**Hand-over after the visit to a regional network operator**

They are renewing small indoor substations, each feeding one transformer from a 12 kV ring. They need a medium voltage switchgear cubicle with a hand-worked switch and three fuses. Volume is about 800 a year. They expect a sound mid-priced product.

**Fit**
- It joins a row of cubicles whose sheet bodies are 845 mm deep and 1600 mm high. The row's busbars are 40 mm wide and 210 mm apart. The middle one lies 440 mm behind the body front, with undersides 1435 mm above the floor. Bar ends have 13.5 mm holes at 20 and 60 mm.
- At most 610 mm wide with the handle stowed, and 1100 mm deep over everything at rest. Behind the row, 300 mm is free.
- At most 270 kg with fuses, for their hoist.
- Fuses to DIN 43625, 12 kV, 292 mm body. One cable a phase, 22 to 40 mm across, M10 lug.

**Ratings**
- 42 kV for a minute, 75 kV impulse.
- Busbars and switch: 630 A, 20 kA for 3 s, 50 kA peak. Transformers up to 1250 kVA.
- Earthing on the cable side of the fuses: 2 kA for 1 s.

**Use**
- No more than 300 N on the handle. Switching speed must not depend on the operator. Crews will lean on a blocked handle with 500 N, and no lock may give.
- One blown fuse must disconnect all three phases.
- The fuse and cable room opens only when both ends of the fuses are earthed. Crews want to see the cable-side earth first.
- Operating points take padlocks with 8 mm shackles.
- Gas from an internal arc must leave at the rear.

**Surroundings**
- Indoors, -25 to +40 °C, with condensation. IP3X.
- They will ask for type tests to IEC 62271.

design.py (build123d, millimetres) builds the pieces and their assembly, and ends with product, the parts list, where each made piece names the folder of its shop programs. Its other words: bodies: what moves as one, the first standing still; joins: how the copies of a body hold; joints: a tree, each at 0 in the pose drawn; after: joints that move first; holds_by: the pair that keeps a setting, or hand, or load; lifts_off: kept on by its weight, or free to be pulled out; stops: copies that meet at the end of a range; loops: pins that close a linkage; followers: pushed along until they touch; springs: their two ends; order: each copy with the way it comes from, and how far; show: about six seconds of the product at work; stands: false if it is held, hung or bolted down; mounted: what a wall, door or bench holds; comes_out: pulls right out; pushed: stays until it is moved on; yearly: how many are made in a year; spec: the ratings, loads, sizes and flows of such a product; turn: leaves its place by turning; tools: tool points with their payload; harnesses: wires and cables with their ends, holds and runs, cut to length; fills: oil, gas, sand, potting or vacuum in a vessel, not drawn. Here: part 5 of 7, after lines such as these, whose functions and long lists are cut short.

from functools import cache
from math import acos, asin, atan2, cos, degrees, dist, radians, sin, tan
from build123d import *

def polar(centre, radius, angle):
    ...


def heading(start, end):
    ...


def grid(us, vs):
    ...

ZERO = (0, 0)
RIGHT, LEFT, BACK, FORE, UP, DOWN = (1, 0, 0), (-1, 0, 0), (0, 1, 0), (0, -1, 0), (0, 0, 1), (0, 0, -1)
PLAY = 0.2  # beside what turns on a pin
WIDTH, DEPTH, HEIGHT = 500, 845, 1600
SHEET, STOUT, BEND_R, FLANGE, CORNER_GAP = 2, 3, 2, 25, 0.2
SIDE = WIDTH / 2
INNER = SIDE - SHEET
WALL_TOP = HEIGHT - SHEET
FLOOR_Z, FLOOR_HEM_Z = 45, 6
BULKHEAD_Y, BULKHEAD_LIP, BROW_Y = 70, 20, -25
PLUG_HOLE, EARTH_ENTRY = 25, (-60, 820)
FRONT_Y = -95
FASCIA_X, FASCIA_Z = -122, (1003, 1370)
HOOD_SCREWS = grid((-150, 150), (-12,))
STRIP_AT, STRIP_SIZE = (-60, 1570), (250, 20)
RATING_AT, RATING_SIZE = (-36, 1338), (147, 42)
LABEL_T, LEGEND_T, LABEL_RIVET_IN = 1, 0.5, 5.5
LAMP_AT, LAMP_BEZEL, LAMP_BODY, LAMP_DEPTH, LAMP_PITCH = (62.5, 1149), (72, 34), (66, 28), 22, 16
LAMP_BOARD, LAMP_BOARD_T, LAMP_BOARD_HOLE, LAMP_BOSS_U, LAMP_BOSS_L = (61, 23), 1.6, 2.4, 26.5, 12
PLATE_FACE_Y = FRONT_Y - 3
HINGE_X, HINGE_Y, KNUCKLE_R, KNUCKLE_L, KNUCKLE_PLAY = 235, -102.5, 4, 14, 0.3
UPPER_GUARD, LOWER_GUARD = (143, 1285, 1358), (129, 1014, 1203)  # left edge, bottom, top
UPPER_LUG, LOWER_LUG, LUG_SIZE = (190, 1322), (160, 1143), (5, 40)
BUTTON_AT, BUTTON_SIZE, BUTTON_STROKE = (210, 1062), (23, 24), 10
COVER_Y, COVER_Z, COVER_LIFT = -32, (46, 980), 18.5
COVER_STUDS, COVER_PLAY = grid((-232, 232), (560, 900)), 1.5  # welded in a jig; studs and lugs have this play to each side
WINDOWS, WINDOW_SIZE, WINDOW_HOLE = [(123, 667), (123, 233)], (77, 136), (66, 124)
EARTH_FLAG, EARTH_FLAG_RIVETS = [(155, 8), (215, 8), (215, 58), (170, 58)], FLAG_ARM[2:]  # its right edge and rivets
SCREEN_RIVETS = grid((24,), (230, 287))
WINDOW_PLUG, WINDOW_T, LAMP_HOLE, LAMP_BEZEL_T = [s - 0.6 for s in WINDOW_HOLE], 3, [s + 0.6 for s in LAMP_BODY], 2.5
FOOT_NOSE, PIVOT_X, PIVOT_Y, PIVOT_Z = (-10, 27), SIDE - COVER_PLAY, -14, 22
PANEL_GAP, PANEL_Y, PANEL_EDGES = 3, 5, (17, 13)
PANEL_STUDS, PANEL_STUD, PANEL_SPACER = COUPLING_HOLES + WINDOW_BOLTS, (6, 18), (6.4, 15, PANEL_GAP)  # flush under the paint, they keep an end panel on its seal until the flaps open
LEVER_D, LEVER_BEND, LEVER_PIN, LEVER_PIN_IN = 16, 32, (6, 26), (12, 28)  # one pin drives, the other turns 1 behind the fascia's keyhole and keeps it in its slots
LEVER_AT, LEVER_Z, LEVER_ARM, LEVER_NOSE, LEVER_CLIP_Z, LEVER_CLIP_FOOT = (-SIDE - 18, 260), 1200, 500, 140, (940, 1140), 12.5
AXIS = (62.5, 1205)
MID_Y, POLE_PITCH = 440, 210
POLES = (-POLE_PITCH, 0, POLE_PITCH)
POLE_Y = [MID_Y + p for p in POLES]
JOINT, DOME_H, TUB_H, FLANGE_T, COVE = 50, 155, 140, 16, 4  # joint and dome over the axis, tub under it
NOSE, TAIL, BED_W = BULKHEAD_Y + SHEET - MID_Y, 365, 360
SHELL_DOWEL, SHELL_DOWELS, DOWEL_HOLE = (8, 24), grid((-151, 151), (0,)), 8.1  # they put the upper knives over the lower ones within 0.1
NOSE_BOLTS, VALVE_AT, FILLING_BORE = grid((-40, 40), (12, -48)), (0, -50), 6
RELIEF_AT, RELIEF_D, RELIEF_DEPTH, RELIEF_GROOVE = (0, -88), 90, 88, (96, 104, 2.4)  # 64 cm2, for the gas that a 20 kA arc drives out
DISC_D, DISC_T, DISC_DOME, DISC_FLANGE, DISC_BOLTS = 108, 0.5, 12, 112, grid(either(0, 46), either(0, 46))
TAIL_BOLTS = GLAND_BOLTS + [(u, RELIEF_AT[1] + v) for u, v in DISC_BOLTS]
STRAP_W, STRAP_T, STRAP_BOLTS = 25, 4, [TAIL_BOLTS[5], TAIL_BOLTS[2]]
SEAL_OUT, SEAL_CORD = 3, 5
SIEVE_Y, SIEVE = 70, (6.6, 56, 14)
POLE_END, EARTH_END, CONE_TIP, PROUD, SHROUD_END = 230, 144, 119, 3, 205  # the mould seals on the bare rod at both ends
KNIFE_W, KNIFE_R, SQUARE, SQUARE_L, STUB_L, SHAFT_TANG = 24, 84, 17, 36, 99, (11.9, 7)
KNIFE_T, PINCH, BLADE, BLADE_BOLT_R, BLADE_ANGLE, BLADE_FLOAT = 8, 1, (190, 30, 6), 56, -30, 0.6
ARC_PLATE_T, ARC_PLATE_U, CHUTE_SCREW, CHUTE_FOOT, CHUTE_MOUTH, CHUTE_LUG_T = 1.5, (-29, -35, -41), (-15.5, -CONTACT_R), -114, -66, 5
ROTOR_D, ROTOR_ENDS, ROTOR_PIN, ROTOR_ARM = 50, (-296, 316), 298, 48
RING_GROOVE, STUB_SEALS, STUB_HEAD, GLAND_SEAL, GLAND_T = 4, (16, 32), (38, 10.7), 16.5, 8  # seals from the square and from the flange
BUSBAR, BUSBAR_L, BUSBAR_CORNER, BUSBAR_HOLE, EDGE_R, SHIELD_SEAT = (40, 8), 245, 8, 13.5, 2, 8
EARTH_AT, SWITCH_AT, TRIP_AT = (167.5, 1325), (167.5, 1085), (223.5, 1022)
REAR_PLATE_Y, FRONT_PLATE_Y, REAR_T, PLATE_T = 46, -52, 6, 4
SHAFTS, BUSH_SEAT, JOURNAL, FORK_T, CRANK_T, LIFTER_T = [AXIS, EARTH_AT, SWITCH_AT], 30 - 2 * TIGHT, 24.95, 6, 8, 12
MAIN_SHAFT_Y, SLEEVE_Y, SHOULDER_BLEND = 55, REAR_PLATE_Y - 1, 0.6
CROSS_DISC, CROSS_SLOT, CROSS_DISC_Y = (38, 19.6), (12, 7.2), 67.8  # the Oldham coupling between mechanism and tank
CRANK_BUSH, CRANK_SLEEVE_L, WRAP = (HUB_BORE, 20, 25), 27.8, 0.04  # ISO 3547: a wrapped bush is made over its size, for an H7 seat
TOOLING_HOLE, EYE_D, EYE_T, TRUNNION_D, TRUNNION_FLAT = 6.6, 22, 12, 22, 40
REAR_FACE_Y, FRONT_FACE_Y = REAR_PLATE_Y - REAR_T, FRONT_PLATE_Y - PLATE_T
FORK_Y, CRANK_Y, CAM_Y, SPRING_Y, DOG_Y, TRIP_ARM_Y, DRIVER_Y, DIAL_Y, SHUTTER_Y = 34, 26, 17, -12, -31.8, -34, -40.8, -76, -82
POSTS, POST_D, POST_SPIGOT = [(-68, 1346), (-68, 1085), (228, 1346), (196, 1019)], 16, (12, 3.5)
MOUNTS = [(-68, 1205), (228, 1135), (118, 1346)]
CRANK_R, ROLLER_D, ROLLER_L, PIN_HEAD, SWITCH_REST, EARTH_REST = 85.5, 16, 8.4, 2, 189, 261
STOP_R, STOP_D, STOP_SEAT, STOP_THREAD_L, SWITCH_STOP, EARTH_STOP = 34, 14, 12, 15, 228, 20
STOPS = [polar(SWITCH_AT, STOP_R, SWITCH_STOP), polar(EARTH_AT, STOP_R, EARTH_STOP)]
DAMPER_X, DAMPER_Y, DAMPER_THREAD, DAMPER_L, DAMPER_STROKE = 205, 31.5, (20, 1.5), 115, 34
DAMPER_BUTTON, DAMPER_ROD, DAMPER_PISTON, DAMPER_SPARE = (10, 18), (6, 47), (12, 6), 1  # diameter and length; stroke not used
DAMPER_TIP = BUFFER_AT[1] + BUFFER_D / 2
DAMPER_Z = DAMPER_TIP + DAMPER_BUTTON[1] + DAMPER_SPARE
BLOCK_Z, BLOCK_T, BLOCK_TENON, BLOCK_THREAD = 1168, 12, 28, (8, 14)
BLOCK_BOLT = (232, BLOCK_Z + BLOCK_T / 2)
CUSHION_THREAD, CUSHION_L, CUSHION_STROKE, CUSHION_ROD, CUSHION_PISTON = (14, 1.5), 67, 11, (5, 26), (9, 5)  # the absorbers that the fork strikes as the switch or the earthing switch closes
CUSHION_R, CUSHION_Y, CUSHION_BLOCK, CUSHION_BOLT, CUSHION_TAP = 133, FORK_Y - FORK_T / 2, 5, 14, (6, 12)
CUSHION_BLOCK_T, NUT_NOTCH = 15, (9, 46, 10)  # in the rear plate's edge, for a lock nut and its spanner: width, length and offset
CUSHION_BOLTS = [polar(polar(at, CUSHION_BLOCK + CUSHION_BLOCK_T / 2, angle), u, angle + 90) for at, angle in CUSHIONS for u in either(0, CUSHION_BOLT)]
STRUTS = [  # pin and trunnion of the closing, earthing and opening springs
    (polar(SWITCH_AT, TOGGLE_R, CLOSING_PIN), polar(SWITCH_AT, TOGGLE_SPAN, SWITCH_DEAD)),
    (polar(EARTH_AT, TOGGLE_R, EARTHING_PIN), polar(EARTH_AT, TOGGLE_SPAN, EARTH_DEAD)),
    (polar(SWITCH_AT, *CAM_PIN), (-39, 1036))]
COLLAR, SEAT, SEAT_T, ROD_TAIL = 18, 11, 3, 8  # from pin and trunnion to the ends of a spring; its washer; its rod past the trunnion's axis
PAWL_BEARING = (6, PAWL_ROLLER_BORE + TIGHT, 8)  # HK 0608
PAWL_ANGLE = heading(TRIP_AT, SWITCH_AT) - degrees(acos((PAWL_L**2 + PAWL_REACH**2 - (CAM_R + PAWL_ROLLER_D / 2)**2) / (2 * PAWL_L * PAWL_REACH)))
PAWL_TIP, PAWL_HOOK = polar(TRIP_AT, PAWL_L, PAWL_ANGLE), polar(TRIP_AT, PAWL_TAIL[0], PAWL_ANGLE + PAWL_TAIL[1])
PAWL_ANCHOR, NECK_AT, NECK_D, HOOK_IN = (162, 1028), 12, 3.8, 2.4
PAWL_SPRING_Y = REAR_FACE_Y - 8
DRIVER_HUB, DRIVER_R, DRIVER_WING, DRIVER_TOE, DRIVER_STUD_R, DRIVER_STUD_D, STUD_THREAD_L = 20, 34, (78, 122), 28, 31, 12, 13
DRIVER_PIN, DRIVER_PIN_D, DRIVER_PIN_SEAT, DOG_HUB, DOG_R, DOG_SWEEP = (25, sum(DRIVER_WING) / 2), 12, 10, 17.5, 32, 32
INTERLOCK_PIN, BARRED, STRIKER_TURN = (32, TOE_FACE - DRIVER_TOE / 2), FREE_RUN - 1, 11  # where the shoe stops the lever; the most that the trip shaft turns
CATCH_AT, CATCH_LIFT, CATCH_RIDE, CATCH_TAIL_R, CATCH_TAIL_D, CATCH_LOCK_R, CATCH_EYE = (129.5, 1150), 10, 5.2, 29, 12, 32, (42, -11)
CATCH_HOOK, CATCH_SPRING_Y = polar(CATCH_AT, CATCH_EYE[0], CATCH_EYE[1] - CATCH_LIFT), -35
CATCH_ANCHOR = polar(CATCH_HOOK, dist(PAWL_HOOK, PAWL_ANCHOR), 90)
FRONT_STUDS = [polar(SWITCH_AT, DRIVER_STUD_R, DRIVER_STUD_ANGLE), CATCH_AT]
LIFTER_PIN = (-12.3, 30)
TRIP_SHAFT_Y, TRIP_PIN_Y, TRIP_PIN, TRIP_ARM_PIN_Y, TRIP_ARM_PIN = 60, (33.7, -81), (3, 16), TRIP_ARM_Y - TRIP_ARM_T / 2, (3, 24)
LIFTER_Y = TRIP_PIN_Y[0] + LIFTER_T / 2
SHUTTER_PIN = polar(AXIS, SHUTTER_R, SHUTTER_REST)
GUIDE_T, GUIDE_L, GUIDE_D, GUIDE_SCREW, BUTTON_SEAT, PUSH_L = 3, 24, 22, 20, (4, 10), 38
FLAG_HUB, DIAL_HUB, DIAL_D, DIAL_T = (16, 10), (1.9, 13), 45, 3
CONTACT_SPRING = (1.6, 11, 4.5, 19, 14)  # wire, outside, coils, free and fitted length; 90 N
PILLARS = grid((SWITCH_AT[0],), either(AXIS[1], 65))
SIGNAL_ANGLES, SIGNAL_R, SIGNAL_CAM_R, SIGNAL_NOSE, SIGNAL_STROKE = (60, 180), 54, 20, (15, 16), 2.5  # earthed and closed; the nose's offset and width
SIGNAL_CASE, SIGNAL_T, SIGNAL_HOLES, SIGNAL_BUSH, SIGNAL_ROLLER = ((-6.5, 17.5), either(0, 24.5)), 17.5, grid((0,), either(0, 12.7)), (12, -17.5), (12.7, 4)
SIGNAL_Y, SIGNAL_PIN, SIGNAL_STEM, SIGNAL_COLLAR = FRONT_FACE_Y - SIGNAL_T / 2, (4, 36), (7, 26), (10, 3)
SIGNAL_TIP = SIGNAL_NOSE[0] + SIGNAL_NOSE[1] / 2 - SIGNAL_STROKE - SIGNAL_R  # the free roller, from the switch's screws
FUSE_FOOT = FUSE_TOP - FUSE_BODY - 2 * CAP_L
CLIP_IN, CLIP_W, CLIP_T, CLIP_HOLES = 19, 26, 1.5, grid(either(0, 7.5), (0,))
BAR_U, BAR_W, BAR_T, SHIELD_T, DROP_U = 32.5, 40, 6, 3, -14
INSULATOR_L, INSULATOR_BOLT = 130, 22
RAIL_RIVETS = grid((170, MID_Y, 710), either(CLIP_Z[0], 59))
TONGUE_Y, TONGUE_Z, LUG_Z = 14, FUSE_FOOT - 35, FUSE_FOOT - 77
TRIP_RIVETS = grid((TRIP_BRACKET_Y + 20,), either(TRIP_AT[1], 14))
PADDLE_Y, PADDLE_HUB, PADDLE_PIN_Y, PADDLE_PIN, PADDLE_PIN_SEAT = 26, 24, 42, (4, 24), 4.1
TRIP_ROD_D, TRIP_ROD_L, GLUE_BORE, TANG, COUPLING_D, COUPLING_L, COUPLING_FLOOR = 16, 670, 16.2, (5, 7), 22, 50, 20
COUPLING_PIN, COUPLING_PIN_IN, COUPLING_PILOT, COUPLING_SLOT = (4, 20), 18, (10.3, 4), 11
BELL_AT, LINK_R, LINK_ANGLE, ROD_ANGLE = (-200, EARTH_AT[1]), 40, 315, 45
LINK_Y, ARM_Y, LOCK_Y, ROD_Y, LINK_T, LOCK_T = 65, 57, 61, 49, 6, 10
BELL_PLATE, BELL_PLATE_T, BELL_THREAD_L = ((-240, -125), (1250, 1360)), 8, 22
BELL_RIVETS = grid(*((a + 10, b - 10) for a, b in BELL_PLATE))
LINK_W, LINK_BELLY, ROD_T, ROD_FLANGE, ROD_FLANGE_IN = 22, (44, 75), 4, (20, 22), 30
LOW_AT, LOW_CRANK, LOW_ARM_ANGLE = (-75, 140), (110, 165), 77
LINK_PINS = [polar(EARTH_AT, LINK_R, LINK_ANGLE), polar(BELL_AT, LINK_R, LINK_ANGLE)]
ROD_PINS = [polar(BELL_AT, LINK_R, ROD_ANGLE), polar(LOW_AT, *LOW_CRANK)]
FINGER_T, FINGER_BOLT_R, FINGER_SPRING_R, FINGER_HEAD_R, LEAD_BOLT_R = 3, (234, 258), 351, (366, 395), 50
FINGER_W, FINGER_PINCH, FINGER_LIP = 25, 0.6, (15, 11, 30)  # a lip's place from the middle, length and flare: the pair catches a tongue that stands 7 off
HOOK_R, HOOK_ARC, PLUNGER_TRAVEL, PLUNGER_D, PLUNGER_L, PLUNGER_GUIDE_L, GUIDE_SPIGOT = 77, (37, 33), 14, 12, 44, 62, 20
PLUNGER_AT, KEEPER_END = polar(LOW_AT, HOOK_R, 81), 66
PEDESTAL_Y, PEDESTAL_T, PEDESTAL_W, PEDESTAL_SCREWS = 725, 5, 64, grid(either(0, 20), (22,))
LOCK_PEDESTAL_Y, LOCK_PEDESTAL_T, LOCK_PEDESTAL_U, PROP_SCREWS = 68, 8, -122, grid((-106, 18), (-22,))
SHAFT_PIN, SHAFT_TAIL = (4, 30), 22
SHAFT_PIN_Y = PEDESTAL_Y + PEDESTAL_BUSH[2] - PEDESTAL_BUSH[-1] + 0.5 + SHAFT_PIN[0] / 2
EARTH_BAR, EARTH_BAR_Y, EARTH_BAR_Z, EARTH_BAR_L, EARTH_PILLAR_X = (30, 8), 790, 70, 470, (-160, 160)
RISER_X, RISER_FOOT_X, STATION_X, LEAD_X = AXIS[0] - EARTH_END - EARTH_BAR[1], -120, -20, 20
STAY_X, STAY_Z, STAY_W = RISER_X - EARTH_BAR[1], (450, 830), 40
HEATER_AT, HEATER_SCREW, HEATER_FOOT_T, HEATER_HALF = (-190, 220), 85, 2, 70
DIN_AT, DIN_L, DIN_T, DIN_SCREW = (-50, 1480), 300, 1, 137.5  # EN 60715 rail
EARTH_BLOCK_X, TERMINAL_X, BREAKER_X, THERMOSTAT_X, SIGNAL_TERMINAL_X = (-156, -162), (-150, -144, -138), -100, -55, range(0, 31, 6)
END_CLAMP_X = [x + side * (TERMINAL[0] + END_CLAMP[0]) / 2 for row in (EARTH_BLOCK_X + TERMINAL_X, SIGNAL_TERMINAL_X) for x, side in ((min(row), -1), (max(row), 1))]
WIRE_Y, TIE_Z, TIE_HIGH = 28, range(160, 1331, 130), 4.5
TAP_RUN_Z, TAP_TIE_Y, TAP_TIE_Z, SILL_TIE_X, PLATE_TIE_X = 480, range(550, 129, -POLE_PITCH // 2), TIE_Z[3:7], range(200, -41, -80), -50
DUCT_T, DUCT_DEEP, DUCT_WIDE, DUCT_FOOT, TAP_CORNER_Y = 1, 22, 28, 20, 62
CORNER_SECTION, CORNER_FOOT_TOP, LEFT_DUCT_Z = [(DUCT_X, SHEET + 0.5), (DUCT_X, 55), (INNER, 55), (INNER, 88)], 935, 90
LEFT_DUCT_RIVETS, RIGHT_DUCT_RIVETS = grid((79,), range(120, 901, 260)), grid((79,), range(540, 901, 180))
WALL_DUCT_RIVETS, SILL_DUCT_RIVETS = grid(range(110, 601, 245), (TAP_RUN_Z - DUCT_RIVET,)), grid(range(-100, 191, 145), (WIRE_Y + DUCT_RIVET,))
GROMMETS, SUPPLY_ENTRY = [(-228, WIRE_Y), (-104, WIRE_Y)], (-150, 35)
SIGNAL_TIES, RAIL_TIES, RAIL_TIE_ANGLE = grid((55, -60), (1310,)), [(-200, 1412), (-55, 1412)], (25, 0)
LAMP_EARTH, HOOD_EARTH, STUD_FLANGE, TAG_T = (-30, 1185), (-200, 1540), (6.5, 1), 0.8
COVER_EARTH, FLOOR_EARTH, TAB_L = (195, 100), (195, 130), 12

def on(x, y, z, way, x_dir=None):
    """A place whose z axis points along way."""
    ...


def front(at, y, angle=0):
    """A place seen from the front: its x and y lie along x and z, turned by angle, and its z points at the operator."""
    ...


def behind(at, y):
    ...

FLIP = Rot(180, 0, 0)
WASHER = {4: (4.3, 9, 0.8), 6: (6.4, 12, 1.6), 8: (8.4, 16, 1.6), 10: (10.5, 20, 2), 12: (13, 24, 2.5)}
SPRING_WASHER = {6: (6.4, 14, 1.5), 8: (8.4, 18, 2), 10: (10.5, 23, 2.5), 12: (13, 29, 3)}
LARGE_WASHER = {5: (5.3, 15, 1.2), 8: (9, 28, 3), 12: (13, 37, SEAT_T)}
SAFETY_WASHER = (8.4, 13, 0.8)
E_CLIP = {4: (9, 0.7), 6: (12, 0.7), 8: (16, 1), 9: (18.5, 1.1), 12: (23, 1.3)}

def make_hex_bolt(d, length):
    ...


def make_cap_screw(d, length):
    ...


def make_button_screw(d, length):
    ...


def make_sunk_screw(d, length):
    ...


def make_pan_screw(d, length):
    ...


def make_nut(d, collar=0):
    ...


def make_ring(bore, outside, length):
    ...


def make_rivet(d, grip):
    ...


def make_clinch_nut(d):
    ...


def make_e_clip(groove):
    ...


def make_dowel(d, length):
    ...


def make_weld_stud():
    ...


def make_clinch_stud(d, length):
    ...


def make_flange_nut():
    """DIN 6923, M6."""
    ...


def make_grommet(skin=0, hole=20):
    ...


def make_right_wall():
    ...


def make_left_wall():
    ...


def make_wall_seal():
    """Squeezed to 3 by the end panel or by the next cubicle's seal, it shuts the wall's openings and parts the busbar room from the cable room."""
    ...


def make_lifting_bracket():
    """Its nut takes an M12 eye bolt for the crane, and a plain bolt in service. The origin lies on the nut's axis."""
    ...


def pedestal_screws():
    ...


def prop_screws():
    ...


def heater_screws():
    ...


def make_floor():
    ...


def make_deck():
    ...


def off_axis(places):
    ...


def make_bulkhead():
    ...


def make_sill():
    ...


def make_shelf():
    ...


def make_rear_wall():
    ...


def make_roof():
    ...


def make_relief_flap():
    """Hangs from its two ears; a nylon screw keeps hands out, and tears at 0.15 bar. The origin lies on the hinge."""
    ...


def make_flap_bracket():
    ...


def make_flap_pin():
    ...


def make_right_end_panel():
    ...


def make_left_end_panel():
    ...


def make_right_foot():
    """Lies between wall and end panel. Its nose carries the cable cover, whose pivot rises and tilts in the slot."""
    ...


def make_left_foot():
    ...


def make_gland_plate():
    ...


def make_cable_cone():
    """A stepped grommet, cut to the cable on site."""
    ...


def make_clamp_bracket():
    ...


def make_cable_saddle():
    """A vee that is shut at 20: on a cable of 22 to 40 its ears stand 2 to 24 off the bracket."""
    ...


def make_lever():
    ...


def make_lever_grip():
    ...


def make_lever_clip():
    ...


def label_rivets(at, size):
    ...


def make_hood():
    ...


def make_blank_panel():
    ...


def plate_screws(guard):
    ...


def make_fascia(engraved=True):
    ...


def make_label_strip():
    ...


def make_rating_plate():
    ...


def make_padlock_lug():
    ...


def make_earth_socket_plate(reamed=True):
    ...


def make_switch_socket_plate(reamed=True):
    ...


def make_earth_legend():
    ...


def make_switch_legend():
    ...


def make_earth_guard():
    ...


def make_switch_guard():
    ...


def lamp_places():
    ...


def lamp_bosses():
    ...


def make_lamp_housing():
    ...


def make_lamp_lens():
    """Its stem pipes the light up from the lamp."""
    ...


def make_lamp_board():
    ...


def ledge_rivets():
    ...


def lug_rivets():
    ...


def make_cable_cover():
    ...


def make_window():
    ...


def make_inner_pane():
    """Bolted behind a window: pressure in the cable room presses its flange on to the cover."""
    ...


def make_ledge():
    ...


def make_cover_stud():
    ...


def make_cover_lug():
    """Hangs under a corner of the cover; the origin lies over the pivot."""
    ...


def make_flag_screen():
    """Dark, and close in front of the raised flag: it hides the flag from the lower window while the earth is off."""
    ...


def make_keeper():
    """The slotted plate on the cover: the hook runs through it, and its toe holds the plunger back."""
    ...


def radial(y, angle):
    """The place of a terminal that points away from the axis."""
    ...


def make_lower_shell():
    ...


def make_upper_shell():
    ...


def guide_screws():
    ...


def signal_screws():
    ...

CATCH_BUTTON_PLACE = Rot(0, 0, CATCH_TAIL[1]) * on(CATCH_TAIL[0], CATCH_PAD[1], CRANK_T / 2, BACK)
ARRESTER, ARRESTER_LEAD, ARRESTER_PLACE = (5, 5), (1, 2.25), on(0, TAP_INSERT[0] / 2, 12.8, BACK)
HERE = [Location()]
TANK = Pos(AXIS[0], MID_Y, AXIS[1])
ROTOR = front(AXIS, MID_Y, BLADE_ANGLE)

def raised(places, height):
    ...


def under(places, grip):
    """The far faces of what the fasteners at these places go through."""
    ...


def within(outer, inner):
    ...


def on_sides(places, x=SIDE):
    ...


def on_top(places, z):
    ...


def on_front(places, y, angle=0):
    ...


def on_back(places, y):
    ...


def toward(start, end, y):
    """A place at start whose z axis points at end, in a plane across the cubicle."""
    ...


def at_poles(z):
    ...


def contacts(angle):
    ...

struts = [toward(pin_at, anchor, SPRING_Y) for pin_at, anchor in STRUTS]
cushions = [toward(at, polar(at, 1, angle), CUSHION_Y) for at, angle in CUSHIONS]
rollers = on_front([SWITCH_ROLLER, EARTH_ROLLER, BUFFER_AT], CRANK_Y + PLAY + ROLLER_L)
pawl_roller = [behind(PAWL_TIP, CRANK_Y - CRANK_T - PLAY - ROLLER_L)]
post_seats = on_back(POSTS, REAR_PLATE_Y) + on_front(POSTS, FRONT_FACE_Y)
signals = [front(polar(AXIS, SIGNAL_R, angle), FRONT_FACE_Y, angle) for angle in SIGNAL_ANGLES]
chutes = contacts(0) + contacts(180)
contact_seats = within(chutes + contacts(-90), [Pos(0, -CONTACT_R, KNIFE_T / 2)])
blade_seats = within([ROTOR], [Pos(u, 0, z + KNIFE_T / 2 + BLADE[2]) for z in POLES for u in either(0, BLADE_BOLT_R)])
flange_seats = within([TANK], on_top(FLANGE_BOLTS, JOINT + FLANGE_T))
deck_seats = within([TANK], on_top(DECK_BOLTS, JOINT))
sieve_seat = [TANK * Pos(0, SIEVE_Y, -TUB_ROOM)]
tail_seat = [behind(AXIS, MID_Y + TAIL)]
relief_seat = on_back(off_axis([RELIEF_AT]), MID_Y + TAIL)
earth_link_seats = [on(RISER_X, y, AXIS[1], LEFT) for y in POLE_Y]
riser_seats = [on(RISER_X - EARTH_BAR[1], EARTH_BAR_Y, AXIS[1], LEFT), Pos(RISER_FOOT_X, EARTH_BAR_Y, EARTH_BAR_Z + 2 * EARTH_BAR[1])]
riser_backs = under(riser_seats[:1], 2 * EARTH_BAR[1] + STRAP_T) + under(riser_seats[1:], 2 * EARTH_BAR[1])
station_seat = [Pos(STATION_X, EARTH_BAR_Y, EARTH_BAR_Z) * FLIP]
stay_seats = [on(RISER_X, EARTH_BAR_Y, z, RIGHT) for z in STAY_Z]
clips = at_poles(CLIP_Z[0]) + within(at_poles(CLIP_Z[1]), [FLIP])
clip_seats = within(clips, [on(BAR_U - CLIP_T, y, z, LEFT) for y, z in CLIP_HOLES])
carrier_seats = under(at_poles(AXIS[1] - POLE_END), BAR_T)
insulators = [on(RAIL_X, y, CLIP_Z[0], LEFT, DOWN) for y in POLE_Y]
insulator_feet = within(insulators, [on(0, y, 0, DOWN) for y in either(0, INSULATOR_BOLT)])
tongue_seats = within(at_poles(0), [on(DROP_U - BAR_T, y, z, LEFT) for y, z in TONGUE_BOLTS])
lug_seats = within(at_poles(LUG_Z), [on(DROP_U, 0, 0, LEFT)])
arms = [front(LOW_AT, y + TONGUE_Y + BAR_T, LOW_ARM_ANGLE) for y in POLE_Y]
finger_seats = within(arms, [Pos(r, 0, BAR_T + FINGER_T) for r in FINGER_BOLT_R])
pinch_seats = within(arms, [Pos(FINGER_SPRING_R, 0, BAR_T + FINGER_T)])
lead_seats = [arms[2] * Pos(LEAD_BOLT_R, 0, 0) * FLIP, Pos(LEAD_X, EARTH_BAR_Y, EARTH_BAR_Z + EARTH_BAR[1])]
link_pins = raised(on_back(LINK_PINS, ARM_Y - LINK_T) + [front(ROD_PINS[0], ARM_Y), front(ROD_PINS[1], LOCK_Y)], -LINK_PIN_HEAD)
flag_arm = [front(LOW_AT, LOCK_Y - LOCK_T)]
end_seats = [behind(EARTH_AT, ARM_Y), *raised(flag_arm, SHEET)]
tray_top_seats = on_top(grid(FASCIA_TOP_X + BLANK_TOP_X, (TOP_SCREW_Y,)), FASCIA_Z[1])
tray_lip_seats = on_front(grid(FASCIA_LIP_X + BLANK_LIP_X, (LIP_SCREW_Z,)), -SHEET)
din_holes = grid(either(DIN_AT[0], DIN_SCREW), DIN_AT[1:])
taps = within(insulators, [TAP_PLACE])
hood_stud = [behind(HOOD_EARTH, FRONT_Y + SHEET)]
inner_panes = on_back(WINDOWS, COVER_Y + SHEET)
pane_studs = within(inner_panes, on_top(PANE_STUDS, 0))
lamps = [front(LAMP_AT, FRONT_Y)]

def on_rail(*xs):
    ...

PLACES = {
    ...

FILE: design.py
    "Lever clip": [Pos(*LEVER_AT, z) for z in LEVER_CLIP_Z],
    "Lever clip rivet": [on(-SIDE - PANEL_GAP, LEVER_AT[1], z, RIGHT) for z in LEVER_CLIP_Z],
    # front
    "Hood": HERE,
    "Hood screw": on_top(HOOD_SCREWS, HEIGHT),
    "Label strip": [front(STRIP_AT, FRONT_Y)],
    "Blank panel": HERE,
    "Fascia": HERE,
    "Rating plate": [front(RATING_AT, FRONT_Y)],
    "Label rivet": on_front(label_rivets(STRIP_AT, STRIP_SIZE) + label_rivets(RATING_AT, RATING_SIZE), FRONT_Y - LABEL_T),
    "Top screw": tray_top_seats,
    "Lip screw": tray_lip_seats,
    "Padlock lug": on_front([UPPER_LUG, LOWER_LUG], FRONT_Y),
    "Earth socket plate": HERE,
    "Switch socket plate": HERE,
    "Earth legend": HERE,
    "Switch legend": HERE,
    "Socket plate screw": on_front(plate_screws(UPPER_GUARD) + plate_screws(LOWER_GUARD), PLATE_FACE_Y),
    "Fascia nut": on_back(plate_screws(UPPER_GUARD) + plate_screws(LOWER_GUARD), FRONT_Y + SHEET),
    "Earth guard": HERE,
    "Switch guard": HERE,
    "Guard pin": [on(HINGE_X, HINGE_Y, z, way) for _, *ends in (UPPER_GUARD, LOWER_GUARD) for z, way in zip(ends, (UP, DOWN))],
    "Lamp housing": lamps,
    "Lamp lens": within(lamps, on_top(lamp_places(), 0)),
    "Lamp board": raised(lamps, -LAMP_BOSS_L - LAMP_BOARD_T),
    "Board screw": within(lamps, under(on_top(lamp_bosses(), 0), LAMP_BOSS_L + LAMP_BOARD_T)),
    "Cable cover": HERE,
    "Window": on_front(WINDOWS, COVER_Y),
    "Inner pane": inner_panes,
    "Pane stud": pane_studs,
    "Pane washer": raised(pane_studs, WINDOW_T),
    "Pane nut": raised(pane_studs, WINDOW_T + LARGE_WASHER[5][2]),
    "Ledge": HERE,
    "Ledge rivet": on_top(ledge_rivets(), COVER_Z[1] + SHEET),
    "Cover stud": on_back(COVER_STUDS, COVER_Y + SHEET),
    "Cover lug": [Pos(PIVOT_X, PIVOT_Y, COVER_Z[0]), Pos(-PIVOT_X, PIVOT_Y, COVER_Z[0]) * Rot(0, 0, 180)],
    "Cover lug rivet": on_top(lug_rivets(), COVER_Z[0] + SHEET),
    "Pivot screw": on_sides([(PIVOT_Y, PIVOT_Z)], PIVOT_X),
    "Pivot nut": under(on_sides([(PIVOT_Y, PIVOT_Z)], PIVOT_X), STOUT),
    "Keeper": HERE,
    "Flag screen": HERE,
    "Screen rivet": on_front(SCREEN_RIVETS, COVER_Y),
    # sealed switch
    "Lower shell": [TANK],
    "Upper shell": [TANK],
    "Pole terminal": [TANK * radial(y, angle) for angle in (270, 90) for y in POLES],
    "Earth terminal": [TANK * radial(y, 180) for y in POLES],
    "Shaft sleeve": [front(AXIS, MID_Y + NOSE)],
    "Valve insert": on_front(off_axis([VALVE_AT]), MID_Y + NOSE),
    "M8 insert": on_front(off_axis(NOSE_BOLTS), MID_Y + NOSE) + insulator_feet,
    "M6 insert": on_back(off_axis(TAIL_BOLTS), MID_Y + TAIL) + sieve_seat,
    "Lower contact": contacts(0),

    "Upper contact": contacts(180),
    "Earth contact": contacts(-90),
    "Safety washer": contact_seats,
    "Contact screw": raised(contact_seats, SAFETY_WASHER[2]),
    "Arc chute": chutes,
    "Arc plate": within(chutes, [Pos(u, 0, 0) for u in ARC_PLATE_U]),
    "Chute screw": within(chutes, on_top([CHUTE_SCREW], KNIFE_T / 2 + CHUTE_LUG_T)),
    "Rotor": [ROTOR],
    "Rotor socket": raised([ROTOR], ROTOR_ENDS[1]),
    "Rotor bush": raised([ROTOR], ROTOR_ENDS[0]),
    "Blade": within([ROTOR], [Pos(0, 0, z + dz) for z in POLES for dz in (KNIFE_T / 2, -KNIFE_T / 2 - BLADE[2])]),
    "Blade spacer": under(blade_seats, BLADE[2] + PINCH),
    "Contact spring": blade_seats + pinch_seats,
    "Contact washer": raised(blade_seats + pinch_seats, CONTACT_SPRING[-1]),
    "Contact bolt": raised(blade_seats, CONTACT_SPRING[-1] + WASHER[6][2]),
    "Contact nut": under(blade_seats, KNIFE_T + 2 * BLADE[2]) + under(pinch_seats, BAR_T + 2 * FINGER_T),
    "Stub shaft": raised([ROTOR], ROTOR_ENDS[1] - SQUARE_L),
    "Shaft seal": [ROTOR * Pos(0, 0, ROTOR_ENDS[1] + z) for z in STUB_SEALS],
    "Rotor pin": [ROTOR * on(0, -ROTOR_D / 2, ROTOR_PIN, BACK)],
    "Rear gland": tail_seat,
    "Gland seal": raised(tail_seat, -GLAND_SEAL),
    "Gland screw": [behind(*off_axis([at]), MID_Y + TAIL + GLAND_T + STRAP_T * (at in STRAP_BOLTS)) for at in TAIL_BOLTS],
    "Bursting disc": raised(relief_seat, -DISC_T),
    "Disc seal": raised(relief_seat, -DISC_T - RELIEF_GROOVE[2] / 2),
    "Disc flange": relief_seat,
    "Relief duct": raised(relief_seat, GLAND_T),
    "Gland strap": [Pos(AXIS[0], MID_Y + TAIL + GLAND_T, AXIS[1])],
    "Filling valve": on_front(off_axis([VALVE_AT]), MID_Y + NOSE),
    "Sieve": sieve_seat,
    "Sieve screw": raised(sieve_seat, SIEVE[2]),
    "Flange seal": raised([TANK], JOINT - 0.4 * SEAL_CORD),
    "Shell dowel": within([TANK], on_top(SHELL_DOWELS, JOINT - SHELL_DOWEL[1] / 2)),
    "Flange washer": flange_seats + under(flange_seats, 2 * FLANGE_T),
    "Flange bolt": raised(flange_seats, WASHER[8][2]),
    "Flange nut": under(flange_seats, 2 * FLANGE_T + WASHER[8][2]),
    "Deck washer": deck_seats,
    "Deck screw": raised(deck_seats, WASHER[6][2]),
    "Deck nut": under(deck_seats, FLANGE_T + SHEET),
    "Nose bolt": on_front(off_axis(NOSE_BOLTS), BULKHEAD_Y),
    "Busbar": on_top(grid((0,), POLE_Y), AXIS[1] + POLE_END),
    "Busbar shield": at_poles(AXIS[1] + POLE_END + BUSBAR[1]),
    "Busbar washer": at_poles(AXIS[1] + POLE_END + BUSBAR[1] + SHIELD_SEAT),
    "Busbar screw": at_poles(AXIS[1] + POLE_END + BUSBAR[1] + SHIELD_SEAT + SPRING_WASHER[12][2]),
    # mechanism
    "Rear plate": [front(ZERO, REAR_PLATE_Y)],
    "Front plate": [front(ZERO, FRONT_PLATE_Y)],
    "Post": on_front(POSTS, REAR_FACE_Y),
    "Post washer": post_seats,
    "Post bolt": raised(post_seats, SPRING_WASHER[8][2]),
    "Plate bush": on_front(SHAFTS, REAR_FACE_Y) + on_back(SHAFTS, FRONT_PLATE_Y),
    "Mount spacer": on_front(MOUNTS, BULKHEAD_Y),
    "Mount washer": on_front(MOUNTS, REAR_FACE_Y),
    "Mount screw": on_front(MOUNTS, REAR_FACE_Y - SPRING_WASHER[8][2]),
    "Mount nut": on_back(MOUNTS, BULKHEAD_Y + SHEET),
    "Stop stud": [front(STOPS[0], REAR_PLATE_Y + STOP_THREAD_L)],
    "Stop washer": [behind(STOPS[0], REAR_PLATE_Y)],
    "Stop nut": [behind(STOPS[0], REAR_PLATE_Y + SPRING_WASHER[10][2])],
    "Stop post": [front(STOPS[1], REAR_PLATE_Y)],
    "Damper block": [Pos(DAMPER_X, DAMPER_Y, BLOCK_Z)],
    "Block bolt": [behind(BLOCK_BOLT, REAR_PLATE_Y)],
    "Damper": [Pos(DAMPER_X, DAMPER_Y, DAMPER_Z)],
    "Damper rod": [Pos(DAMPER_X, DAMPER_Y, DAMPER_TIP)],
    "Damper nut": [on(DAMPER_X, DAMPER_Y, BLOCK_Z, DOWN, BACK)],
    "Closing block": raised(cushions, CUSHION_BLOCK),
    "Closing block bolt": on_back(CUSHION_BOLTS, REAR_PLATE_Y),
    "Closing damper": raised(cushions, DAMPER_SPARE),
    "Closing damper rod": raised(cushions[:1], -CUSHION_STROKE) + cushions[1:],
    "Closing damper nut": raised(cushions, CUSHION_BLOCK + CUSHION_BLOCK_T),
    "Main shaft": [front(AXIS, MAIN_SHAFT_Y, BLADE_ANGLE)],
    "Cross disc": [front(AXIS, CROSS_DISC_Y, BLADE_ANGLE)],
    "Fork": [front(AXIS, FORK_Y)],
    "Holding cam": [front(AXIS, DRIVER_Y)],
    "Crank sleeve": [front(SWITCH_AT, SLEEVE_Y)],
    "Crank bush": [front(SWITCH_AT, SLEEVE_Y - CRANK_SLEEVE_L + CRANK_BUSH[2] + PLAY)],
    "Switch crank": [front(SWITCH_AT, CRANK_Y, SWITCH_REST)],
    "Earth shaft": [front(EARTH_AT, ARM_Y - PLAY)],
    "Earth crank": [front(EARTH_AT, CRANK_Y, EARTH_REST)],
    "Roller": rollers[:2],
    "Roller pin": raised(rollers[:2], -PLAY - PIN_HEAD),
    "Buffer roller": rollers[2:],
    "Buffer pin": raised(rollers[2:], -PLAY - PIN_HEAD),
    "Toggle pin": on_front([pin_at for pin_at, _ in STRUTS[:2]], CRANK_Y),
    "Charging shaft": [front(SWITCH_AT, SLEEVE_Y)],
    "Driver": [front(SWITCH_AT, DRIVER_Y)],
    "Driver pin": [front(polar(SWITCH_AT, *DRIVER_PIN), DOG_Y)],
    "Interlock pin": [front(polar(SWITCH_AT, *INTERLOCK_PIN), TRIP_ARM_Y)],
    "Driver stud": on_back(FRONT_STUDS[:1], FRONT_FACE_Y - STUD_THREAD_L),
    "Catch stud": on_back(FRONT_STUDS[1:], FRONT_FACE_Y - STUD_THREAD_L),
    "Stud nut": on_front(FRONT_STUDS, FRONT_FACE_Y, 30),
    "Catch": [front(CATCH_AT, DRIVER_Y, -CATCH_LIFT)],
    "Catch button": [front(CATCH_AT, DRIVER_Y, -CATCH_LIFT) * CATCH_BUTTON_PLACE],
    "Catch clip": [behind(CATCH_AT, DRIVER_Y + PLAY)],
    "Catch anchor": [behind(CATCH_ANCHOR, FRONT_FACE_Y)],
    "Cam": [front(SWITCH_AT, CAM_Y)],
    "Cam hub": [front(SWITCH_AT, CAM_Y)],
    "Cam dog": [front(SWITCH_AT, DOG_Y)],
    "Cam pin": [front(STRUTS[2][0], CAM_Y)],
    "Toggle rod": struts[:2],
    "Opening rod": struts[2:],
    "Toggle spring": raised(struts[:1], COLLAR),
    "Earthing spring": raised(struts[1:2], COLLAR),
    "Opening spring": raised(struts[2:], COLLAR),
    "Seat washer": raised([toward(anchor, pin_at, SPRING_Y) for pin_at, anchor in STRUTS], SEAT - SEAT_T),
    "Trunnion": [front(anchor, SPRING_Y, heading(anchor, pin_at)) for pin_at, anchor in STRUTS],
    "Eye clip": on_front([pin_at for pin_at, _ in STRUTS], SPRING_Y - EYE_T / 2 - PLAY, 90),
    "Trip shaft": [front(TRIP_AT, 0)],
    "Trip bush": on_front([TRIP_AT], REAR_PLATE_Y) + on_front([TRIP_AT], FRONT_PLATE_Y),
    "Trip clip": [front(TRIP_AT, REAR_PLATE_Y + PLAY + E_CLIP[8][1], 90)],
    "Pawl": [front(TRIP_AT, CRANK_Y, PAWL_ANGLE)],
    "Pawl pin": raised(pawl_roller, -PLAY - PIN_HEAD),
    "Pawl roller": pawl_roller,
    "Pawl bearing": raised(pawl_roller, (ROLLER_L - PAWL_BEARING[2]) / 2),
    "Pawl spring": raised([toward(PAWL_ANCHOR, PAWL_HOOK, PAWL_SPRING_Y), toward(CATCH_ANCHOR, CATCH_HOOK, CATCH_SPRING_Y)], -HOOK_IN),
    "Anchor pin": [front(PAWL_ANCHOR, PAWL_SPRING_Y + NECK_AT), behind(PAWL_HOOK, PAWL_SPRING_Y - NECK_AT), behind(CATCH_HOOK, CATCH_SPRING_Y - NECK_AT)],
    "Pawl shim": [front(TRIP_AT, LIFTER_Y - LIFTER_T)],
    "Lifter": [front(TRIP_AT, LIFTER_Y)],
    "Lifter pin": [front(TRIP_AT, LIFTER_Y) * Pos(*LIFTER_PIN)],
    "Trip arm": [front(TRIP_AT, TRIP_ARM_Y)],
    "Trip arm pin": [on(TRIP_AT[0] - TRIP_ARM_PIN[1] / 2, TRIP_ARM_PIN_Y, TRIP_AT[1], RIGHT)],
    "Fuse flag": [front(TRIP_AT, DIAL_Y)],
    "Trip pin": [on(TRIP_AT[0] - TRIP_PIN[1] / 2, y, TRIP_AT[1], RIGHT) for y in TRIP_PIN_Y],
    "Push rod": [front(BUTTON_AT, FRONT_PLATE_Y)],
    "Button": [front(BUTTON_AT, FRONT_PLATE_Y - PUSH_L)],
    "Button guide": [front(BUTTON_AT, FRONT_FACE_Y)],
    "Button spring": [front(BUTTON_AT, FRONT_FACE_Y - GUIDE_T)],
    "Guide screw": on_front(guide_screws(), FRONT_FACE_Y - GUIDE_T),
    "Shutter crank": [front(AXIS, DIAL_Y, BLADE_ANGLE)],
    "Shutter pin": [front(SHUTTER_PIN, DIAL_Y)],
    "Shutter": [front((SWITCH_AT[0], SHUTTER_PIN[1]), SHUTTER_Y)],
    "Shutter pillar": on_front(PILLARS, FRONT_PLATE_Y),
    "Shutter clip": on_front(PILLARS, SHUTTER_Y - SHEET - PLAY),
    "Indicator": [front(AXIS, DIAL_Y - PLATE_T, BLADE_ANGLE)],
    "Indicator screw": [front(AXIS, DIAL_Y - PLATE_T - DIAL_HUB[1] - DIAL_T)],
    # fuse bay
    "Fuse": at_poles(FUSE_FOOT),
    "Fuse clip": clips,
    "Fuse shield": clips,
    "Clip washer": clip_seats + under(clip_seats[6:], CLIP_T + BAR_T + SHIELD_T),
    "Clip screw": raised(clip_seats, SPRING_WASHER[6][2]),
    "Clip nut": under(clip_seats[6:], CLIP_T + BAR_T + SHIELD_T + SPRING_WASHER[6][2]),
    "Fuse carrier": at_poles(AXIS[1] - POLE_END),
    "Carrier washer": carrier_seats,
    "Carrier bolt": raised(carrier_seats, SPRING_WASHER[12][2]),
    "Cable terminal": at_poles(FUSE_FOOT),
    "Lug washer": lug_seats + under(lug_seats, BAR_T),
    "Lug bolt": raised(lug_seats, SPRING_WASHER[10][2]),
    "Lug nut": under(lug_seats, BAR_T + SPRING_WASHER[10][2]),
    "Earth tongue": at_poles(TONGUE_Z),
    "Tongue washer": tongue_seats,
    "Tongue screw": raised(tongue_seats, SPRING_WASHER[6][2]),
    "Tongue nut": under(tongue_seats, 2 * BAR_T),
    "Insulator": insulators,
    "Head insert": raised(insulators, INSULATOR_L),
    "Tap insert": taps,
    "Capacitor": insulators,
    "Tap arrester": within(insulators, [ARRESTER_PLACE]),
    "Insulator rail": HERE,
    "Insulator bolt": raised(insulator_feet, SHEET),
    "Rail rivet": [on(SIDE, y, z, RIGHT) for y, z in RAIL_RIVETS + TRIP_RIVETS],
    "Trip coupling": [behind(TRIP_AT, BULKHEAD_Y - COUPLING_FLOOR)],
    "Trip rod": [behind(TRIP_AT, BULKHEAD_Y)],
    "Coupling pin": [on(TRIP_AT[0] + COUPLING_PIN[1] / 2, BULKHEAD_Y + COUPLING_PIN_IN, TRIP_AT[1], LEFT)],
    "Trip pivot": [behind(TRIP_AT, BULKHEAD_Y + TRIP_ROD_L)],
    "Paddle": [Pos(TRIP_AT[0], y, TRIP_AT[1]) for y in POLE_Y],
    "Paddle pin": on_top([(TRIP_AT[0], y + PADDLE_PIN_Y) for y in POLE_Y], TRIP_AT[1] - PADDLE_PIN[1] / 2),
    "Trip bracket": HERE,
    # earthing
    "Link arm": [front(EARTH_AT, ARM_Y)],
    "Bell crank": [front(BELL_AT, ARM_Y)],
    "Bell plate": [front(ZERO, BULKHEAD_Y + SHEET + BELL_PLATE_T)],
    "Bell rivet": on_front(BELL_RIVETS, BULKHEAD_Y),
    "Bell stud": [front(BELL_AT, BULKHEAD_Y + BELL_THREAD_L)],
    "Bell nut": [behind(BELL_AT, BULKHEAD_Y + SHEET + BELL_PLATE_T)],
    "Bell clip": [front(BELL_AT, ARM_Y - LINK_T - PLAY, 90)],
    "Cross link": [front(LINK_PINS[1], LINK_Y)],
    "Earthing rod": [front(ROD_PINS[0], ROD_Y, heading(*ROD_PINS))],
    "Link pin": link_pins[:3],
    "Lock crank pin": link_pins[3:],
    "Rod washer": on_front(ROD_PINS, ROD_Y - ROD_T),
    "Link clip": within(on_back(LINK_PINS, LINK_Y + PLAY) + on_front(ROD_PINS, ROD_Y - LINK_T - PLAY), [Rot(0, 0, 180)]),
    "Lock crank": [front(LOW_AT, LOCK_Y)],
    "Flag arm": flag_arm,
    "Earth flag": raised(flag_arm, SHEET),
    "Flag rivet": within(flag_arm, on_top(EARTH_FLAG_RIVETS, SHEET + LABEL_T)),
    "End washer": end_seats,
    "End bolt": raised(end_seats, LARGE_WASHER[8][2]),
    "Earthing shaft": [front(LOW_AT, LOCK_Y)],
    "Shaft pin": [Pos(LOW_AT[0], SHAFT_PIN_Y, LOW_AT[1] - SHAFT_PIN[1] / 2)],
    "Earthing arm": arms,
    "Earthing finger": within(arms, [Pos(0, 0, BAR_T), FLIP]),
    "Finger screw": finger_seats,
    "Finger nut": under(finger_seats, BAR_T + 2 * FINGER_T),
    "Finger spacer": under(pinch_seats, FINGER_T + FINGER_PINCH),
    "Finger bolt": raised(pinch_seats, CONTACT_SPRING[-1] + WASHER[6][2]),
    "Pedestal": [Pos(LOW_AT[0], PEDESTAL_Y, FLOOR_Z)],
    "Pedestal bush": [front(LOW_AT, PEDESTAL_Y)],
    "Pedestal bolt": on_top(pedestal_screws(), FLOOR_Z + PEDESTAL_T),
    "Lock pedestal": [Pos(LOW_AT[0], LOCK_PEDESTAL_Y, FLOOR_Z)],
    "Lock bush": [front(LOW_AT, LOCK_PEDESTAL_Y)],
    "Floor prop": on_top(prop_screws(), 0),
    "Prop bolt": on_top(prop_screws(), FLOOR_Z + LOCK_PEDESTAL_T),
    "Plunger guide": [behind(PLUNGER_AT, LOCK_PEDESTAL_Y)],
    "Plunger": [behind(PLUNGER_AT, KEEPER_END)],
    "Plunger spring": [behind(PLUNGER_AT, KEEPER_END + PLUNGER_L)],
    "Plunger clip": [behind(PLUNGER_AT, LOCK_PEDESTAL_Y + PLUNGER_GUIDE_L + PLUNGER_TRAVEL)],
    "Earth link": [on(RISER_X, 0, AXIS[1], RIGHT, BACK)],
    "Earth link washer": earth_link_seats,
    "Earth link bolt": raised(earth_link_seats, SPRING_WASHER[8][2]),
    "Earth riser": [Pos(0, EARTH_BAR_Y, 0)],
    "Riser washer": riser_seats + riser_backs,
    "Riser bolt": raised(riser_seats, SPRING_WASHER[10][2]),
    "Riser nut": raised(riser_backs, SPRING_WASHER[10][2]),
    "Earth bar": [Pos(0, EARTH_BAR_Y, EARTH_BAR_Z)],
    "Earth pillar": on_top(grid(EARTH_PILLAR_X, (EARTH_BAR_Y,)), FLOOR_Z),
    "Earth bar bolt": on_top(grid(EARTH_PILLAR_X, (EARTH_BAR_Y,)), EARTH_BAR_Z + EARTH_BAR[1]),
    "Main earth washer": station_seat + under(station_seat, EARTH_BAR[1]),
    "Main earth bolt": raised(station_seat, SPRING_WASHER[12][2]),
    "Main earth nut": under(station_seat, EARTH_BAR[1] + SPRING_WASHER[12][2]),
    "Lead bolt": lead_seats,
    "Lead nut": under(lead_seats[:1], BAR_T) + under(lead_seats[1:], EARTH_BAR[1]),
    "Riser stay": [Pos(0, 0, z) for z in STAY_Z],
    "Stay bolt": stay_seats,
    "Stay nut": under(stay_seats, EARTH_BAR[1] + SHEET),
    # low voltage
    "DIN rail": [front(DIN_AT, BULKHEAD_Y)],
    "Rail screw": on_front(din_holes, BULKHEAD_Y - DIN_T),
    "Rail nut": on_back(din_holes, BULKHEAD_Y + SHEET),
    "Terminal block": on_rail(*TERMINAL_X),
    "Earth block": on_rail(*EARTH_BLOCK_X),
    "Signal terminal": on_rail(*SIGNAL_TERMINAL_X),
    "End clamp": on_rail(*END_CLAMP_X),
    "Breaker": on_rail(BREAKER_X),
    "Thermostat": on_rail(THERMOSTAT_X),
    "Heater": on_top([HEATER_AT], FLOOR_Z),
    "Heater screw": on_top(heater_screws(), FLOOR_Z + HEATER_FOOT_T),
    "Heater nut": under(on_top(heater_screws(), FLOOR_Z), SHEET),
    "Grommet": on_top(GROMMETS, FASCIA_Z[1] - SHEET) + on_top(GROMMETS, FASCIA_Z[0]),
    "Blind grommet": on_top([SUPPLY_ENTRY], WALL_TOP),
    "Left tie mount": [on(-INNER, WIRE_Y, z, RIGHT, UP) for z in (LEFT_DUCT_Z + 15, *TIE_Z)],
    "Right tie mount": [on(INNER, y, TAP_RUN_Z, LEFT, FORE) for y in (*TAP_TIE_Y, TAP_CORNER_Y)] + [on(INNER, WIRE_Y, z, LEFT, UP) for z in TAP_TIE_Z],
    "Sill tie mount": [on(x, WIRE_Y, FASCIA_Z[0] - SHEET, DOWN, LEFT) for x in SILL_TIE_X],
    "Plate tie mount": [front((PLATE_TIE_X, LAMP_AT[1]), FRONT_FACE_Y)],
    "Signal tie mount": on_front(SIGNAL_TIES, FRONT_FACE_Y, 180),
    "Rail tie mount": [front(at, BULKHEAD_Y, angle) for at, angle in zip(RAIL_TIES, RAIL_TIE_ANGLE)],
    "Left duct": HERE,
    "Right duct": HERE,
    "Wall duct": HERE,
    "Sill duct": HERE,
    "Duct rivet": [on(SIDE, y, z, RIGHT) for y, z in RIGHT_DUCT_RIVETS + WALL_DUCT_RIVETS] + [on(-SIDE, y, z, LEFT) for y, z in LEFT_DUCT_RIVETS] + under(on_top(SILL_DUCT_RIVETS, FASCIA_Z[0]), SHEET + DUCT_T),
    "Tag screw": raised(taps + [front(LAMP_EARTH, FRONT_FACE_Y)], TAG_T),
    "Hood stud": hood_stud,
    "Hood stud nut": raised(hood_stud, STUD_FLANGE[1] + TAG_T),
    "Cover tab": [behind(COVER_EARTH, COVER_Y + SHEET)],
    "Bond screw": on_top([FLOOR_EARTH], FLOOR_Z + TAG_T),
    "Signal cam": [front(AXIS, SIGNAL_Y + CRANK_T / 2, BLADE_ANGLE)],
    "Signal cam pin": [front(AXIS, SIGNAL_Y, BLADE_ANGLE) * on(-SIGNAL_PIN[1] / 2, 0, 0, RIGHT)],
    "Signal switch": signals,
    "Signal plunger": [at * on(SIGNAL_TIP + pressed, 0, SIGNAL_T / 2, RIGHT, UP) for at, pressed in zip(signals, (SIGNAL_STROKE, 0))],
    "Signal washer": on_front(signal_screws(), FRONT_FACE_Y - SIGNAL_T),
    "Signal screw": on_front(signal_screws(), FRONT_FACE_Y - SIGNAL_T - WASHER[4][2]),
}


def placed(name, piece):
    return [at * piece for at in PLACES[name]]


if __name__ == "__main__":
    assembly = Compound(children=[
        *placed("Floor", make_floor()),  # Floor
        *placed("Right wall", make_right_wall()),  # Right wall
        *placed("Left wall", make_left_wall()),  # Left wall
        *placed("Deck", make_deck()),  # Deck
        *placed("Bulkhead", make_bulkhead()),  # Bulkhead
        *placed("Sill", make_sill()),  # Sill
        *placed("Shelf", make_shelf()),  # Shelf
        *placed("Rear wall", make_rear_wall()),  # Rear wall
        *placed("Roof", make_roof()),  # Roof
        *placed("Frame rivet", make_rivet(5, 4)),  # Frame rivet
        *placed("Bulkhead rivet", make_rivet(5, 4)),  # Bulkhead rivet
        *placed("Rear rivet", make_rivet(5, 4)),  # Rear rivet
        *placed("Right wall nut", make_clinch_nut(6)),  # Right wall nut
        *placed("Left wall nut", make_clinch_nut(6)),  # Left wall nut
        *placed("Floor nut", make_clinch_nut(6)),  # Floor nut
        *placed("Brow nut", make_clinch_nut(6)),  # Brow nut
        *placed("Rear wall nut", make_clinch_nut(6)),  # Rear wall nut
        *placed("Sill nut", make_clinch_nut(5)),  # Sill nut
        *placed("Shelf nut", make_clinch_nut(5)),  # Shelf nut
        *placed("Roof screw", make_button_screw(6, 12)),  # Roof screw
        *placed("Lifting bracket", make_lifting_bracket()),  # Lifting bracket
        *placed("Lifting nut", make_clinch_nut(12)),  # Lifting nut
        *placed("Lifting rivet", make_rivet(5, 6)),  # Lifting rivet
        *placed("Lifting bolt", make_hex_bolt(12, 20)),  # Lifting bolt
        *placed("Right end panel", make_right_end_panel()),  # Right end panel
        *placed("Left end panel", make_left_end_panel()),  # Left end panel
        *placed("Wall seal", make_wall_seal()),  # Wall seal
        *placed("Panel washer", make_ring(6.4, 17, PANEL_GAP)),  # Panel washer
        *placed("Panel screw", make_button_screw(6, 16)),  # Panel screw
        *placed("Panel stud", make_clinch_stud(*PANEL_STUD)),  # Panel stud
        *placed("Panel spacer", make_ring(*PANEL_SPACER)),  # Panel spacer
        *placed("Panel nut", make_flange_nut()),  # Panel nut
        *placed("Right foot", make_right_foot()),  # Right foot
        *placed("Left foot", make_left_foot()),  # Left foot
        *placed("Foot screw", make_sunk_screw(4, 12)),  # Foot screw
        *placed("Foot nut", make_clinch_nut(4)),  # Foot nut
        *placed("Relief flap", make_relief_flap()),  # Relief flap
        *placed("Flap bracket", make_flap_bracket()),  # Flap bracket
        *placed("Flap rivet", make_rivet(5, 4)),  # Flap rivet
        *placed("Flap pin", make_flap_pin()),  # Flap pin
        *placed("Flap clip", make_e_clip(4)),  # Flap clip
        *placed("Flap screw", make_pan_screw(4, 8)),  # Flap screw
        *placed("Flap nut", make_clinch_nut(4)),  # Flap nut
        *placed("Gland plate", make_gland_plate()),  # Gland plate
        *placed("Gland plate screw", make_hex_bolt(6, 12)),  # Gland plate screw

        *placed("Floor plug", make_grommet(1, PLUG_HOLE)),  # Floor plug
        *placed("Cable cone", make_cable_cone()),  # Cable cone
        *placed("Clamp bracket", make_clamp_bracket()),  # Clamp bracket
        *placed("Clamp rivet", make_rivet(5, 4)),  # Clamp rivet
        *placed("Cable saddle", make_cable_saddle()),  # Cable saddle
        *placed("Saddle bolt", make_hex_bolt(8, 40)),  # Saddle bolt
        *placed("Saddle nut", make_nut(8)),  # Saddle nut
        *placed("Lever", make_lever()),  # Lever
        *placed("Lever grip", make_lever_grip()),  # Lever grip
        *placed("Lever pin", make_dowel(*LEVER_PIN)),  # Lever pin
        *placed("Lever clip", make_lever_clip()),  # Lever clip
        *placed("Lever clip rivet", make_rivet(4, 2.5)),  # Lever clip rivet
        *placed("Hood", make_hood()),  # Hood
        *placed("Hood screw", make_button_screw(6, 12)),  # Hood screw
        *placed("Label strip", make_label_strip()),  # Label strip
        *placed("Blank panel", make_blank_panel()),  # Blank panel
        *placed("Fascia", make_fascia()),  # Fascia
        *placed("Rating plate", make_rating_plate()),  # Rating plate
        *placed("Label rivet", make_rivet(3, 3)),  # Label rivet
        *placed("Top screw", make_cap_screw(5, 10)),  # Top screw
        *placed("Lip screw", make_button_screw(5, 10)),  # Lip screw
        *placed("Padlock lug", make_padlock_lug()),  # Padlock lug
        *placed("Earth socket plate", make_earth_socket_plate()),  # Earth socket plate
        *placed("Switch socket plate", make_switch_socket_plate()),  # Switch socket plate
        *placed("Earth legend", make_earth_legend()),  # Earth legend
        *placed("Switch legend", make_switch_legend()),  # Switch legend
        *placed("Socket plate screw", make_pan_screw(3, 8)),  # Socket plate screw
        *placed("Fascia nut", make_clinch_nut(3)),  # Fascia nut
        *placed("Earth guard", make_earth_guard()),  # Earth guard
        *placed("Switch guard", make_switch_guard()),  # Switch guard
        *placed("Guard pin", make_dowel(3, 24)),  # Guard pin
        *placed("Lamp housing", make_lamp_housing()),  # Lamp housing
        *placed("Lamp lens", make_lamp_lens()),  # Lamp lens
        *placed("Lamp board", make_lamp_board()),  # Lamp board
        *placed("Board screw", make_pan_screw(2.2, 6.5)),  # Board screw
        *placed("Cable cover", make_cable_cover()),  # Cable cover
        *placed("Window", make_window()),  # Window
        *placed("Inner pane", make_inner_pane()),  # Inner pane
        *placed("Pane stud", make_weld_stud()),  # Pane stud
        *placed("Pane washer", make_ring(*LARGE_WASHER[5])),  # Pane washer
        *placed("Pane nut", make_nut(5, 1.5)),  # Pane nut
        *placed("Ledge", make_ledge()),  # Ledge
        *placed("Ledge rivet", make_rivet(4, 4)),  # Ledge rivet
        *placed("Cover stud", make_cover_stud()),  # Cover stud
        *placed("Cover lug", make_cover_lug()),  # Cover lug
        *placed("Cover lug rivet", make_rivet(4, 5)),  # Cover lug rivet
        *placed("Pivot screw", make_cap_screw(5, 12)),  # Pivot screw
        *placed("Pivot nut", make_nut(5, 1.5)),  # Pivot nut
        *placed("Keeper", make_keeper()),  # Keeper
        *placed("Flag screen", make_flag_screen()),  # Flag screen
        *placed("Screen rivet", make_rivet(4, 4)),  # Screen rivet
        *placed("Lower shell", make_lower_shell()),  # Lower shell
        *placed("Upper shell", make_upper_shell()),  # Upper shell
